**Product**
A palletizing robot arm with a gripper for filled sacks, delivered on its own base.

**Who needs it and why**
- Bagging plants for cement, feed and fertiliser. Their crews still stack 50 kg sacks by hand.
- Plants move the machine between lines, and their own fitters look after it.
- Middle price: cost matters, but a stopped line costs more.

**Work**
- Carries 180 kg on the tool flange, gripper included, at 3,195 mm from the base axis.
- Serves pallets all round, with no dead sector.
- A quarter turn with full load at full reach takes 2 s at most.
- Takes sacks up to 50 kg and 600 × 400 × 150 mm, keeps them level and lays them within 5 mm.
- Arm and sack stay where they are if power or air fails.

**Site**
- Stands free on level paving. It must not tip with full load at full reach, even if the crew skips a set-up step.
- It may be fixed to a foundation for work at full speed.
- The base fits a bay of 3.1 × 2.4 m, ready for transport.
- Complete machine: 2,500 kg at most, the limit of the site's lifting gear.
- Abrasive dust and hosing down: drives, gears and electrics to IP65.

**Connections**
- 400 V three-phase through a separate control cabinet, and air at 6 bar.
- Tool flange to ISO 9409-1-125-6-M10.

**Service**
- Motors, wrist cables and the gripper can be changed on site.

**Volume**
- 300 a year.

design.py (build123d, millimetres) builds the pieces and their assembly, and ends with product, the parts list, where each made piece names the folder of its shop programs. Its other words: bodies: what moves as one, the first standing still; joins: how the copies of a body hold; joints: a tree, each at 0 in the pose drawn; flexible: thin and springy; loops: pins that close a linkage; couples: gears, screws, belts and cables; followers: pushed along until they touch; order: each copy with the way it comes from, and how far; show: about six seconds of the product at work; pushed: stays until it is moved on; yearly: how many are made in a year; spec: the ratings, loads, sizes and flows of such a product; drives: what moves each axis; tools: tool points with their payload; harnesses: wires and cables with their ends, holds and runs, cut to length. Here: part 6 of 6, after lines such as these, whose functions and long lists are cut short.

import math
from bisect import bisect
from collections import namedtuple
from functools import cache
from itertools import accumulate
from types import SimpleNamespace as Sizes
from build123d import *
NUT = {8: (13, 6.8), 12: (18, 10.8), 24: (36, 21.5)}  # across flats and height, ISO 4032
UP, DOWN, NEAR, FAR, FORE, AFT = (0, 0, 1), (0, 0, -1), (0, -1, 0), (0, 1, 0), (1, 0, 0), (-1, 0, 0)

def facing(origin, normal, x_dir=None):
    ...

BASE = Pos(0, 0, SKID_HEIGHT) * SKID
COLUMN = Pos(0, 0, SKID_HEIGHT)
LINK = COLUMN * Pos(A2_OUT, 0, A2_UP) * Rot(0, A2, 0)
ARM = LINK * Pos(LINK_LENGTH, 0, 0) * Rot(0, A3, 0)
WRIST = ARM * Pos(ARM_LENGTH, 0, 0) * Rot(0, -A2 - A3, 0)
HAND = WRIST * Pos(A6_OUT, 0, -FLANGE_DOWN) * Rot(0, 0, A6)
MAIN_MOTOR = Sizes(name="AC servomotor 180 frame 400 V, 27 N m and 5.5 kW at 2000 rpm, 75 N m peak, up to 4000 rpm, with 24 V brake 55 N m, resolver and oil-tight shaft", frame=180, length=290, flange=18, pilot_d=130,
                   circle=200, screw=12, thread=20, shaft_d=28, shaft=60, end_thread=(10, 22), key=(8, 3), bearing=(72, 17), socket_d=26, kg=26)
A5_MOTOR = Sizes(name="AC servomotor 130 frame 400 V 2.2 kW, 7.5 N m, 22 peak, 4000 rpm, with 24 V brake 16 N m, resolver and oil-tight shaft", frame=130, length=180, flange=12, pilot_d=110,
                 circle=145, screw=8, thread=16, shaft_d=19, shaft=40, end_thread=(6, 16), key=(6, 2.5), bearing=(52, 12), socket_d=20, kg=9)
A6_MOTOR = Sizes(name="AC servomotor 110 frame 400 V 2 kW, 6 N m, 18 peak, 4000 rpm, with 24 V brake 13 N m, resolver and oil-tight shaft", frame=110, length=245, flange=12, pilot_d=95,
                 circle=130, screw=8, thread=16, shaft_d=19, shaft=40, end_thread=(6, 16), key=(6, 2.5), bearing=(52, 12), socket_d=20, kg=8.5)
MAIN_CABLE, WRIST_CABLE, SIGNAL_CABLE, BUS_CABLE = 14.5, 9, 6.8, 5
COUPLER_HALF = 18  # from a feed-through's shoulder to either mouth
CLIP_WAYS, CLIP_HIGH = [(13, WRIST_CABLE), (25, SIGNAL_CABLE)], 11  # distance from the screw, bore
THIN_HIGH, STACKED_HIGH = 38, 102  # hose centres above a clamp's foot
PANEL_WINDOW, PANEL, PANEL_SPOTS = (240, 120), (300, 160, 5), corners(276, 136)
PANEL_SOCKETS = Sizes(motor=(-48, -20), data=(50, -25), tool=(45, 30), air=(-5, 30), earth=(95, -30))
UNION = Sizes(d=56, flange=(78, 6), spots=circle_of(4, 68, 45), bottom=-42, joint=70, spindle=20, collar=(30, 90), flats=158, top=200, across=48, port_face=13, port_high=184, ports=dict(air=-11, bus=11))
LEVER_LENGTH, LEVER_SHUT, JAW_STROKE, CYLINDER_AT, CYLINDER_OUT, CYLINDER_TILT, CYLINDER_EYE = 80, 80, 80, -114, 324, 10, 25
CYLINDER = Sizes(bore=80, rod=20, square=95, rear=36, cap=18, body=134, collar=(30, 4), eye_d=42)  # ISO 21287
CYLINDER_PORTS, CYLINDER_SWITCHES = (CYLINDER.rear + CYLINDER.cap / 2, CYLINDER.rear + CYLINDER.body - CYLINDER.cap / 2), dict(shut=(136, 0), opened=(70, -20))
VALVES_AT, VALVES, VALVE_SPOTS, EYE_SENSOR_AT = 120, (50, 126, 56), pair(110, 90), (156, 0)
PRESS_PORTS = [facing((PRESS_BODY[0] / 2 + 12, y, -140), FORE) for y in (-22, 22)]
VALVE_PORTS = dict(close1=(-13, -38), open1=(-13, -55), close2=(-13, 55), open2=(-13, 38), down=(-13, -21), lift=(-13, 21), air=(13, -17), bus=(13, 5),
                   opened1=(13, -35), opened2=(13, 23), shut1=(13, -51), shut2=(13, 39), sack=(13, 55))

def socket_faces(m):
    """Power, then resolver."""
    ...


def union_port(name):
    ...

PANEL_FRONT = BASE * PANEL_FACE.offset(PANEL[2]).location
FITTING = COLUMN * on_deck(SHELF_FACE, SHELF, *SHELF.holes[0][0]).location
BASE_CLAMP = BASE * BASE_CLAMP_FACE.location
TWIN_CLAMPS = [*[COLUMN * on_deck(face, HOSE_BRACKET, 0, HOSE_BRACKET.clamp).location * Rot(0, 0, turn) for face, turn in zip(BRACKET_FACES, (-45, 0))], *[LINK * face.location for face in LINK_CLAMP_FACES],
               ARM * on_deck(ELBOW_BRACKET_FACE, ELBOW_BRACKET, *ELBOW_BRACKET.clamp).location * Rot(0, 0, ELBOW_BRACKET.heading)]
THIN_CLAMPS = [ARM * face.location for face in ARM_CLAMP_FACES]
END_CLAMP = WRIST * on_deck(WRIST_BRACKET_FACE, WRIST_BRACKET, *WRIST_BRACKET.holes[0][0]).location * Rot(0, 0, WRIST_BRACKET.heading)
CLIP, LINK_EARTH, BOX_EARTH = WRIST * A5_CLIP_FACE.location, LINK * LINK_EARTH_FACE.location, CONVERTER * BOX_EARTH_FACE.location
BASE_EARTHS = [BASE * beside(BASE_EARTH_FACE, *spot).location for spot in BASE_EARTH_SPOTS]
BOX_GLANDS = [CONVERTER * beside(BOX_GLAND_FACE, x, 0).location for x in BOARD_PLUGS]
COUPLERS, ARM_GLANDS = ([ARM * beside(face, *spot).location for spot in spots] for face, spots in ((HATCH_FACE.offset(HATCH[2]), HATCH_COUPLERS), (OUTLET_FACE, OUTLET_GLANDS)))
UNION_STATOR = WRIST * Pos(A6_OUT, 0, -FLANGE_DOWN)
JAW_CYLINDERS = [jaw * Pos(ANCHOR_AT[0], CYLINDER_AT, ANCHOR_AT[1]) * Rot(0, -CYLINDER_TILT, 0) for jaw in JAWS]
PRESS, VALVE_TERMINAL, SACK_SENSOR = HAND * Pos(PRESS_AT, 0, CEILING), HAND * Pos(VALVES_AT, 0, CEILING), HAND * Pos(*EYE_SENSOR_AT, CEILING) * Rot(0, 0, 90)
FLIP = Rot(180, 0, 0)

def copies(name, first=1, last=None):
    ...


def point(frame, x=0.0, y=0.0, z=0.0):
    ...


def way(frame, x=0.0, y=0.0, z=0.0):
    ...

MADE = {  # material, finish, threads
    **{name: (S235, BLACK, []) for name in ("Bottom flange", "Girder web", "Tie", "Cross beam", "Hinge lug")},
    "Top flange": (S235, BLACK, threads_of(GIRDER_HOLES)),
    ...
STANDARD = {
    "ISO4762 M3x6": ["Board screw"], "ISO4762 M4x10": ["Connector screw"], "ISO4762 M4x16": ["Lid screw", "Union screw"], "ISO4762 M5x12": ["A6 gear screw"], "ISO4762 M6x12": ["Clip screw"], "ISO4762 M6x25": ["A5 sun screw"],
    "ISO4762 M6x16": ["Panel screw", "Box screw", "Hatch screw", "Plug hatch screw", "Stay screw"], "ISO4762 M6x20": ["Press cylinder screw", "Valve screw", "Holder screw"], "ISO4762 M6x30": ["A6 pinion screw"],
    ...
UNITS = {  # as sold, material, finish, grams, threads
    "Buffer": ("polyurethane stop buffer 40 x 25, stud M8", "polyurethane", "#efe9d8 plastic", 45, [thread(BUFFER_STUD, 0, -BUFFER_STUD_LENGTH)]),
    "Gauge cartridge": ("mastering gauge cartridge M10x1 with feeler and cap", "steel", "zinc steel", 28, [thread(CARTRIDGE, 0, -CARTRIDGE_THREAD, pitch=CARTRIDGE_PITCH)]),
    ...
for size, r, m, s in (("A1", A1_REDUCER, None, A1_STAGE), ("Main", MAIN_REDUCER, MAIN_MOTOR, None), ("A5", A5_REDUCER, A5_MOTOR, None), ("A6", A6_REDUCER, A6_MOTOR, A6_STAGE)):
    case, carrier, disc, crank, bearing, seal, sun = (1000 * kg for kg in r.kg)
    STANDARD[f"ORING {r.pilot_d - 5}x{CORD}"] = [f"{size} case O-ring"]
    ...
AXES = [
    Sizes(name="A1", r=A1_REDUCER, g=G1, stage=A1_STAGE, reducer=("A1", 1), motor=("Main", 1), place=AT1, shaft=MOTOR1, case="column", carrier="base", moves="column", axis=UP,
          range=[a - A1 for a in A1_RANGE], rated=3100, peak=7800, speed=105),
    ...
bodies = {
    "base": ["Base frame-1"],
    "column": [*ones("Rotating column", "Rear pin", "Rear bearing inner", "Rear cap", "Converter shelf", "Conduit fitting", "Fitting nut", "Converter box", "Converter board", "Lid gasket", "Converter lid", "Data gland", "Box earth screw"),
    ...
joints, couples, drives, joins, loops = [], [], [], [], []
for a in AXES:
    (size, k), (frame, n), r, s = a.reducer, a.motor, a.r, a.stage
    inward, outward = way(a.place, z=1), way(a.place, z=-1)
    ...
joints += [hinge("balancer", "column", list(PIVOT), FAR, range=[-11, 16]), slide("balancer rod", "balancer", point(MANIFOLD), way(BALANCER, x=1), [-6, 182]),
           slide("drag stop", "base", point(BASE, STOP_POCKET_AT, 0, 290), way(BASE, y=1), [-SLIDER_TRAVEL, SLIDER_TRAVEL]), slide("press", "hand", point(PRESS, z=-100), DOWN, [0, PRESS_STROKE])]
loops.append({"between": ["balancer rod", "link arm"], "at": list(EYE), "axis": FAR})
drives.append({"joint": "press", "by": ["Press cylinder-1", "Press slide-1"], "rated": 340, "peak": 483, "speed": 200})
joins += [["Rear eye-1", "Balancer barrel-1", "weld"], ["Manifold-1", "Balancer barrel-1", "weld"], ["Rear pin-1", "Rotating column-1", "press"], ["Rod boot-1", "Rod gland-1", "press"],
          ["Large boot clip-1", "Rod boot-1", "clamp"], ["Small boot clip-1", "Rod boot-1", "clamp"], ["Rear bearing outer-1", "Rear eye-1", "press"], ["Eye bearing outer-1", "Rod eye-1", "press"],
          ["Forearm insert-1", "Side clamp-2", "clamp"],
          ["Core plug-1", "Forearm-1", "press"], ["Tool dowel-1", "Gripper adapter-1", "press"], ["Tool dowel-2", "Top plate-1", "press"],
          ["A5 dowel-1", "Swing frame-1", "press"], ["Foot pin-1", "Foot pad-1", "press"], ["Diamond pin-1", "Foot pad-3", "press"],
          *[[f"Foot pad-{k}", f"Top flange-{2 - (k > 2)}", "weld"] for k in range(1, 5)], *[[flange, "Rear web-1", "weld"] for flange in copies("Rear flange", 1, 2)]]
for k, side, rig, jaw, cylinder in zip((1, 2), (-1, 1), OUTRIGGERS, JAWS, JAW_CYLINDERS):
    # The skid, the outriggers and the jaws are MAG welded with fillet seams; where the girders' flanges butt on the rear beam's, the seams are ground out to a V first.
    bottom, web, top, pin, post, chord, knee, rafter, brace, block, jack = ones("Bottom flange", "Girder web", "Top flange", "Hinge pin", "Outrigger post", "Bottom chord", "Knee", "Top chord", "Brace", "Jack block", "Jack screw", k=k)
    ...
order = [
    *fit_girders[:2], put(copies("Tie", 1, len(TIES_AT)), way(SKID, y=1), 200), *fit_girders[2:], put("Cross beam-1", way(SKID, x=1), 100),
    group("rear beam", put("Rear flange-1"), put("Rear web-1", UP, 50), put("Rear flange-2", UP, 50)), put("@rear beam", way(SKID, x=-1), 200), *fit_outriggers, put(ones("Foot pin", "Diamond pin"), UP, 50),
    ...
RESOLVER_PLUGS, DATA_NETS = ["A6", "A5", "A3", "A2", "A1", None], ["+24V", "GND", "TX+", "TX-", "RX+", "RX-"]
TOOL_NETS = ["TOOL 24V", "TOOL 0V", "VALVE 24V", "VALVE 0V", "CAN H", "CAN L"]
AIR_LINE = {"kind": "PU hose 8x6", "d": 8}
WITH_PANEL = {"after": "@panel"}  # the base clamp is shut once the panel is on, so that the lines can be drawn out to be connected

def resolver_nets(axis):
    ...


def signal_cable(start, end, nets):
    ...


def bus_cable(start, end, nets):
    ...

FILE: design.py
def motor_cable(axis, start, end, first_pin=1):
    size, d, amps = (1, WRIST_CABLE, 5) if axis in ("A5", "A6") else (6, MAIN_CABLE, 19)  # the main cables are 4 x 6 + 2 x 1 mm2, and are named by their larger cores
    cores = [(f"{axis} U", "black", amps), (f"{axis} V", "brown", amps), (f"{axis} W", "grey", amps), ("PE", "green-yellow", 0), (f"{axis} BRAKE+", "red 1 mm2", 1), (f"{axis} BRAKE-", "blue 1 mm2", 1)]
    return {"kind": f"6x{size} screened robot cable 600 V", "d": d, "from": start, "to": end, "cores": [[net, str(first_pin + k), str(1 + k), *rest] for k, (net, *rest) in enumerate(cores)]}


def loose_cores(cable):
    """A motor cable's cores, from the motor connector to where its jacket begins."""
    size = 6 if cable["d"] == MAIN_CABLE else 1
    return [[net, f"power.{pin}", f"hub.{pin}", f"{1 if 'BRAKE' in net else size} mm2 PTFE flex 600 V {colour.split()[0]}", amps] for net, pin, _, colour, amps in cable["cores"]]


def plug(copy, kind, frame, **more):
    return {"on": copy, "by": kind, "at": point(frame), "out": way(frame, z=1), **more}


def earth_ring(copy, stud, heading):
    return plug(copy, "ring M8", stud * facing((0, 0, NUT[8][1]), heading).location, row=way(stud, z=1))


def behind_panel(spot, deep):
    return PANEL_FRONT * Pos(*spot, -deep) * FLIP


def clamped(copy, frame, high):
    return {"by": copy, "at": point(frame, z=high), "along": way(frame, x=1)}


def gland(copy, frame, high=8):
    return {"by": copy, "at": point(frame, z=high), "along": way(frame, z=1)}


def breakout(frame, spot, heading):
    return {"at": point(frame, *spot), "along": way(frame, *heading)}


def via(frame, *spots):
    return [point(frame, *spot) for spot in spots]


def conduit(bore, *run):
    return {"via": list(run), "cover": f"conduit {bore}"}


def tied(*run):
    return {"via": list(run), "cover": "ties"}


motor_plugs = {}
for a, m, kind, leaves in zip(AXES, [MAIN_MOTOR] * 3 + [A5_MOTOR, A6_MOTOR], ["M23"] * 3 + ["M17"] * 2, [(DOWN, AFT), None, None, None, (FAR, FAR)]):
    for k, (name, pins, face) in enumerate(zip(("motor", "resolver"), (6, 8), socket_faces(m))):
        motor_plugs[f"{a.name} {name}"] = plug("{} motor housing-{}".format(*a.motor), f"{kind} {pins}", a.shaft * face.location, keyed="power and signal inserts differ", **({"exit": leaves[k]} if leaves else {}))
    if m is MAIN_MOTOR:
        motor_plugs[f"{a.name} motor"] |= {"amps": 30, "mm2": 6}  # the largest crimp contacts of this plug

WRIST_LINES = {"A5 motor": "Power coupler-1", "A5 resolver": "Signal coupler-1", "A6 motor": "Power coupler-2", "A6 resolver": "Signal coupler-2"}


def coupler(line, inside):
    frame = COUPLERS[list(WRIST_LINES).index(line)] * (FLIP if inside else Pos())
    return plug(WRIST_LINES[line], motor_plugs[line]["by"], frame * Pos(0, 0, COUPLER_HALF), keyed="each has a coding of its own")


motor_cables = [motor_cable(a.name, "hub", f"{a.name} motor", 6 * k + 1) for k, a in enumerate(AXES)]
drive_harness = {
    "name": "Drive cables", "after": "Stay screw-1",
    "ends": {"power": plug("Connector panel-1", "heavy-duty 36", behind_panel(PANEL_SOCKETS.motor, 22), drawn="Motor connector-1", amps=40, mm2=6),
             "data": plug("Connector panel-1", "M23 12", behind_panel(PANEL_SOCKETS.data, PANEL[2] + 10), drawn="Signal connector-1", keyed="coding N"),
             "tool": plug("Connector panel-1", "M23 12", behind_panel(PANEL_SOCKETS.tool, PANEL[2] + 10), drawn="Signal connector-2", keyed="coding S"),
             "air": plug("Air inlet-1", "fitting", behind_panel(PANEL_SOCKETS.air, PANEL[2] + 10)),
             "bus": plug("Union stator-1", "M12 8", UNION_STATOR * union_port("bus").location), "feed": plug("Union stator-1", "fitting", UNION_STATOR * union_port("air").location),
             "base earth": earth_ring("Earth bolt-4", BASE_EARTHS[1], AFT), "link earth": earth_ring("Earth bolt-2", LINK_EARTH, FAR),
             "box earth": plug("Box earth screw-1", "ring M4", BOX_EARTH * Rot(90, 0, 0), row=way(BOX_EARTH, z=1)),
             "hub": {"by": "strip", "body": "column", **breakout(COLUMN, (-235, 240, 505), (-1, -0.2, 0))},
             **{f"J{k}": {"board": "Converter board-1", "ref": f"J{k}", "fitted_in_place": True, "keyed": "each reaches only the socket behind its gland"} for k in range(1, 7)},
             **motor_plugs, **{line: coupler(line, False) for line in WRIST_LINES}},
    "holds": {"foot": clamped("Base clamp-1", BASE_CLAMP, STACKED_HIGH) | WITH_PANEL, "fitting": gland("Conduit fitting-1", FITTING, 10),
              **{f"twin {k}": clamped(f"Twin clamp-{k}", clamp, STACKED_HIGH) for k, clamp in enumerate(TWIN_CLAMPS, 1)},
              **{f"thin {k}": clamped(f"Twin clamp-{k}", clamp, THIN_HIGH) for k, clamp in enumerate(TWIN_CLAMPS, 1)},
              **{f"side {k}": clamped(f"Side clamp-{k}", clamp, THIN_HIGH) for k, clamp in enumerate(THIN_CLAMPS, 1)}, "end": clamped("End clamp-1", END_CLAMP, THIN_HIGH),
              **{f"box {k}": gland(copy, place) for k, (copy, place) in enumerate(zip([*copies("Signal gland", 1, 5), "Data gland-1"], BOX_GLANDS), 1)},
              "fan": breakout(COLUMN, (-355, 270, 650), (0.3, 1, 0)), "motors": breakout(COLUMN, (-110, 320, 490), (1, 0.2, 0)),
              "elbow": breakout(ARM, (390, 170, 190), (0, 1, -0.5))},
    "runs": [["power", 155, "foot"], ["data", 160, "foot"], ["tool", 185, "foot"], ["air", 175, "foot"], ["base earth", 180, "foot"], ["twin 3", 245, *via(LINK, (275, -420, 60)), "link earth"],
             # All lines cross A1 loose in one conduit, which stands on the axis and turns in its fitting. A1's 185 degrees fall on the upright 490 mm: 378 degrees a metre.
             # So the motors' lines cross as single fluoropolymer cores, which bear 930, and the data and tool cables are thin ones, which bear 401; the plain PU hose has no braid to break.
             conduit(48, "foot", 1280, *via(BASE, (-95, 0, 65), (0, 0, 170), (0, 0, 320)), *via(COLUMN, (0, 10, 480), (5, 15, 660), (-15, 45, 765), (-80, 125, 810), (-160, 205, 760)), "fitting"),
             tied("fitting", 150, "hub"), tied("hub", 375, *via(COLUMN, (-190, 310, 540), (-270, 360, 620)), "fan"), tied("hub", 160, "motors"), tied("hub", 170, "twin 1"),
             tied("hub", 190, "thin 1"), ["fan", 230, "box earth"],
             *[["fan", length, f"box {k}", 55, f"J{k}"] for k, length in enumerate((190, 180, 175, 175, 185, 195), 1)],
             ["motors", 180, "A1 motor"], ["motors", 230, "A1 resolver"], ["motors", 410, *via(COLUMN, (60, 330, 520)), "A2 motor"], ["motors", 395, *via(COLUMN, (50, 350, 530)), "A2 resolver"],
             conduit(48, "twin 1", 980, *via(COLUMN, (-535, 10, 520), (-500, -240, 520), (-320, -390, 512)), "twin 2", 775, *via(COLUMN, (110, -452, 505), (255, -462, 525), (355, -465, 600)), "twin 3", 902, "twin 4",
                     742, *via(LINK, (1240, -437, 15), (1365, -425, 38)), *via(ARM, (35, -370, 155), (115, -315, 187), (205, -262, 196)), "twin 5", 458,
                     *via(ARM, (352, -191, 197), (380, -151, 201), (392, -100, 208), (392, 30, 213)), "elbow"),
             ["elbow", 330, "A3 motor"], ["elbow", 350, "A3 resolver"],
             *[["elbow", length, line] for line, length in zip(WRIST_LINES, (190, 190, 215, 230))],
             conduit(36, "thin 1", 960, *via(COLUMN, (-520, 10, 460), (-480, -235, 462), (-315, -380, 452)), "thin 2", 790, *via(COLUMN, (160, -440, 455), (335, -405, 570)), "thin 3", 902, "thin 4",
                     628, *via(LINK, (1235, -370, 12)), *via(ARM, (45, -335, 68), (120, -300, 113), (205, -262, 130)), "thin 5", 243, "side 1", 510, "side 2"),
             conduit(29, "side 2", 490, *via(ARM, (1130, -205, 20), (1220, -235, -18)), *via(WRIST, (95, -240, -62), (165, -215, -74)), "end"), ["end", 135, "bus"], ["end", 170, "feed"]],
    "wires": [*[core for cable in motor_cables for core in loose_cores(cable)],
              *[["PE", f"power.{pin}", f"{end}.1", f"{size} mm2 flex green-yellow"] for pin, (end, size) in enumerate((("base earth", 6), ("link earth", 6), ("box earth", 2.5)), 31)]],
    "cables": [*motor_cables, bus_cable("tool", "bus", TOOL_NETS), {**AIR_LINE, "from": "air", "to": "feed"},
               *[signal_cable(f"J{k}", f"{axis} resolver", resolver_nets(axis)) if axis else bus_cable("data", f"J{k}", DATA_NETS) for k, axis in enumerate(RESOLVER_PLUGS, 1)]],
}
panel_earth = {
    "name": "Panel earth lead", "after": "Stay screw-1",
    "ends": {"panel": plug("Earth bolt-1", "ring M8", behind_panel(PANEL_SOCKETS.earth, PANEL[2]) * Rot(90, 0, 0), row=way(PANEL_FRONT, z=-1)), "base": earth_ring("Earth bolt-3", BASE_EARTHS[0], AFT)},
    "runs": [["panel", 230, "base"]], "wires": [["PE", "panel.1", "base.1", "6 mm2 flex green-yellow"]],
}


def wrist_line(line, *run, **holds):
    """One cable from its coupler to a motor of the wrist."""
    axis, kind = line.split()
    cable = motor_cable(axis, "hatch", "motor") if kind == "motor" else signal_cable("hatch", "motor", resolver_nets(axis))
    return {"name": f"{line} cable", "after": "Clip screw-1", "ends": {"hatch": coupler(line, True), "motor": motor_plugs[line]}, "holds": holds, "runs": [["hatch", *run, "motor"]], "cables": [cable]}


def loop_holds(copy, k):
    return {"outlet": gland(copy, ARM_GLANDS[k]) | {"after": copy}, "clip": clamped("Cable clip-1", CLIP * Pos(0, CLIP_WAYS[k][0]), CLIP_HIGH)}


wrist_lines = [wrist_line("A5 motor", 760, *via(ARM, (560, -75, 10), (720, -60, 0), (950, -60, 0))), wrist_line("A5 resolver", 745, *via(ARM, (580, -70, 90), (790, -60, 90), (980, -80, 30))),
               wrist_line("A6 motor", 520, *via(ARM, (600, -45, 10), (790, -35, 10)), "outlet", 555, *via(ARM, (970, 225, 55), (1120, 248, 60)), "clip", 345, **loop_holds("Power gland-1", 0)),
               wrist_line("A6 resolver", 440, *via(ARM, (620, -40, 85), (800, -25, 85)), "outlet", 600, *via(ARM, (950, 250, 45), (1110, 268, 45)), "clip", 385, **loop_holds("Resolver gland-1", 1))]


def valve_port(name, kind):
    return plug("Valve terminal-1", kind, VALVE_TERMINAL * Pos(*VALVE_PORTS[name], -VALVES[2] - 10) * FLIP, keyed="numbered sleeve")


def gripper_line(port, far_end, length, *spots):
    """A tube, or a sensor's lead with the pins of IEC 60947-5-2, from the valve terminal."""
    tube = far_end["by"] == "fitting"
    cable = {"kind": "PU hose 6x4 blue", "d": 6} if tube else {"kind": "3x0.14 sensor cable", "d": 3, "cores": [[net, pin, pin, colour, 0.05] for net, pin, colour in
                                                                                                                (("TOOL 24V", "1", "brown"), ("TOOL 0V", "3", "blue"), (port.upper(), "4", "black"))]}
    return {"name": f"Gripper {port}", "after": "Frame screw-12", "ends": {"valves": valve_port(port, "fitting" if tube else "M8 4"), "far": far_end},
            "runs": [["valves", length, *via(HAND, *spots), "far"]], "cables": [{**cable, "from": "valves", "to": "far"}]}


def union_line(port, kind, length, cable):
    """The two lines that are parted when the gripper comes off."""
    start = plug("Union rotor-1", kind, HAND * Pos(0, UNION.ports[port], UNION.bottom) * FLIP)
    return {"name": f"Gripper {port}", "after": "Mount screw-1", "ends": {"union": start, "valves": valve_port(port, kind)}, "runs": [["union", length, "valves"]], "cables": [{**cable, "from": "union", "to": "valves"}]}


def cylinder_port(k, end):
    """The elbows, and the switches' leads, are turned toward the valve terminal."""
    toward = 3 - 2 * k
    return plug(f"Jaw cylinder-{k}", "fitting", JAW_CYLINDERS[k - 1] * facing((CYLINDER_PORTS[end] + 10 * toward, 0, -CYLINDER.square / 2 - 10), (toward, 0, 0)).location)


def cylinder_switch(k, state):
    toward, (x, z) = 3 - 2 * k, CYLINDER_SWITCHES[state]
    return plug(f"Jaw cylinder-{k}", "lead", JAW_CYLINDERS[k - 1] * facing((x + 14 * toward, CYLINDER.square / 2 + 2, z), (toward, 0, 0)).location)


harnesses = [drive_harness, panel_earth, *wrist_lines, union_line("air", "fitting", 210, AIR_LINE), union_line("bus", "M12 8", 225, bus_cable("union", "valves", TOOL_NETS)),
             gripper_line("close1", cylinder_port(1, 0), 260, (70, -70, -178), (-10, -110, -178)), gripper_line("open1", cylinder_port(1, 1), 115),
             gripper_line("close2", cylinder_port(2, 0), 115), gripper_line("open2", cylinder_port(2, 1), 240, (80, 50, -175), (20, 85, -170)),
             *[gripper_line(port, plug("Press cylinder-1", "fitting", PRESS * face.location), 185) for port, face in zip(("down", "lift"), PRESS_PORTS)],
             gripper_line("shut1", cylinder_switch(1, "shut"), 145), gripper_line("shut2", cylinder_switch(2, "shut"), 165),
             gripper_line("opened1", cylinder_switch(1, "opened"), 205), gripper_line("opened2", cylinder_switch(2, "opened"), 100),
             gripper_line("sack", plug("Sack sensor-1", "M8 4", SACK_SENSOR * facing((24, 0, -30), FORE).location), 130, (150, 88, -100))]


def pose(a1, a2, a3, a6):
    return {"A1": a1, "A2": a2, "A3": a3, "A5": -a2 - a3, "A6": a6}


def grip(stroke, press):
    return {"jaw rod 1": stroke, "jaw rod 2": stroke, "press": press}


product = {
    "name": "Five-axis palletizing robot with sack gripper",
    "yearly": 300,
    "pieces": {**{name: {"folder": name.lower().replace(" ", "_"), "material": material, "finish": finish, "threads": cut} for name, (material, finish, cut) in MADE.items()},
               **{name: {"bought": standard} for standard, names in STANDARD.items() for name in names},
               **{name: dict(zip(("bought", "material", "finish", "grams", "threads"), unit)) | ({"flexible": True} if name.endswith(("guide tape", "circlip")) else {}) for name, unit in UNITS.items()}},
    "bodies": bodies,
    "joins": joins,
    "joints": joints,
    "loops": loops,
    "couples": couples,
    "followers": [{"joint": "drag stop", "between": ["Stop slider-1", "Rotating column-1"], "pushed": True}],
    "drives": drives,
    "tools": [{"on": "Tool flange-1", "at": point(HAND), "payload_kg": 180}],
    "harnesses": harnesses,
    "order": order,
    "show": [{"move": {**pose(-35, 22, 18, 0), **grip(JAW_STROKE, 0)}, "seconds": 1.8}, {"move": grip(0, 60), "seconds": 0.5}, {"move": pose(-10, -5, 5, 30), "seconds": 1.8},
             {"move": pose(80, 30, -10, 135), "seconds": 2.4}, {"move": pose(80, 42, -2, 135), "seconds": 1.2}, {"move": grip(JAW_STROKE, 0), "seconds": 0.5},
             {"move": {**pose(0, 0, 0, 0), **grip(0, 0)}, "seconds": 2.4}],
    "spec": {"grams": 1093000 + 50000 + 720000,
             "ip": 65,  # of the motors, gear chambers, plugs and converter box; the castings' hollows are open to the air
             "volts": 400, "mates": [["Tool flange-1", "PCD 125"]]},
}
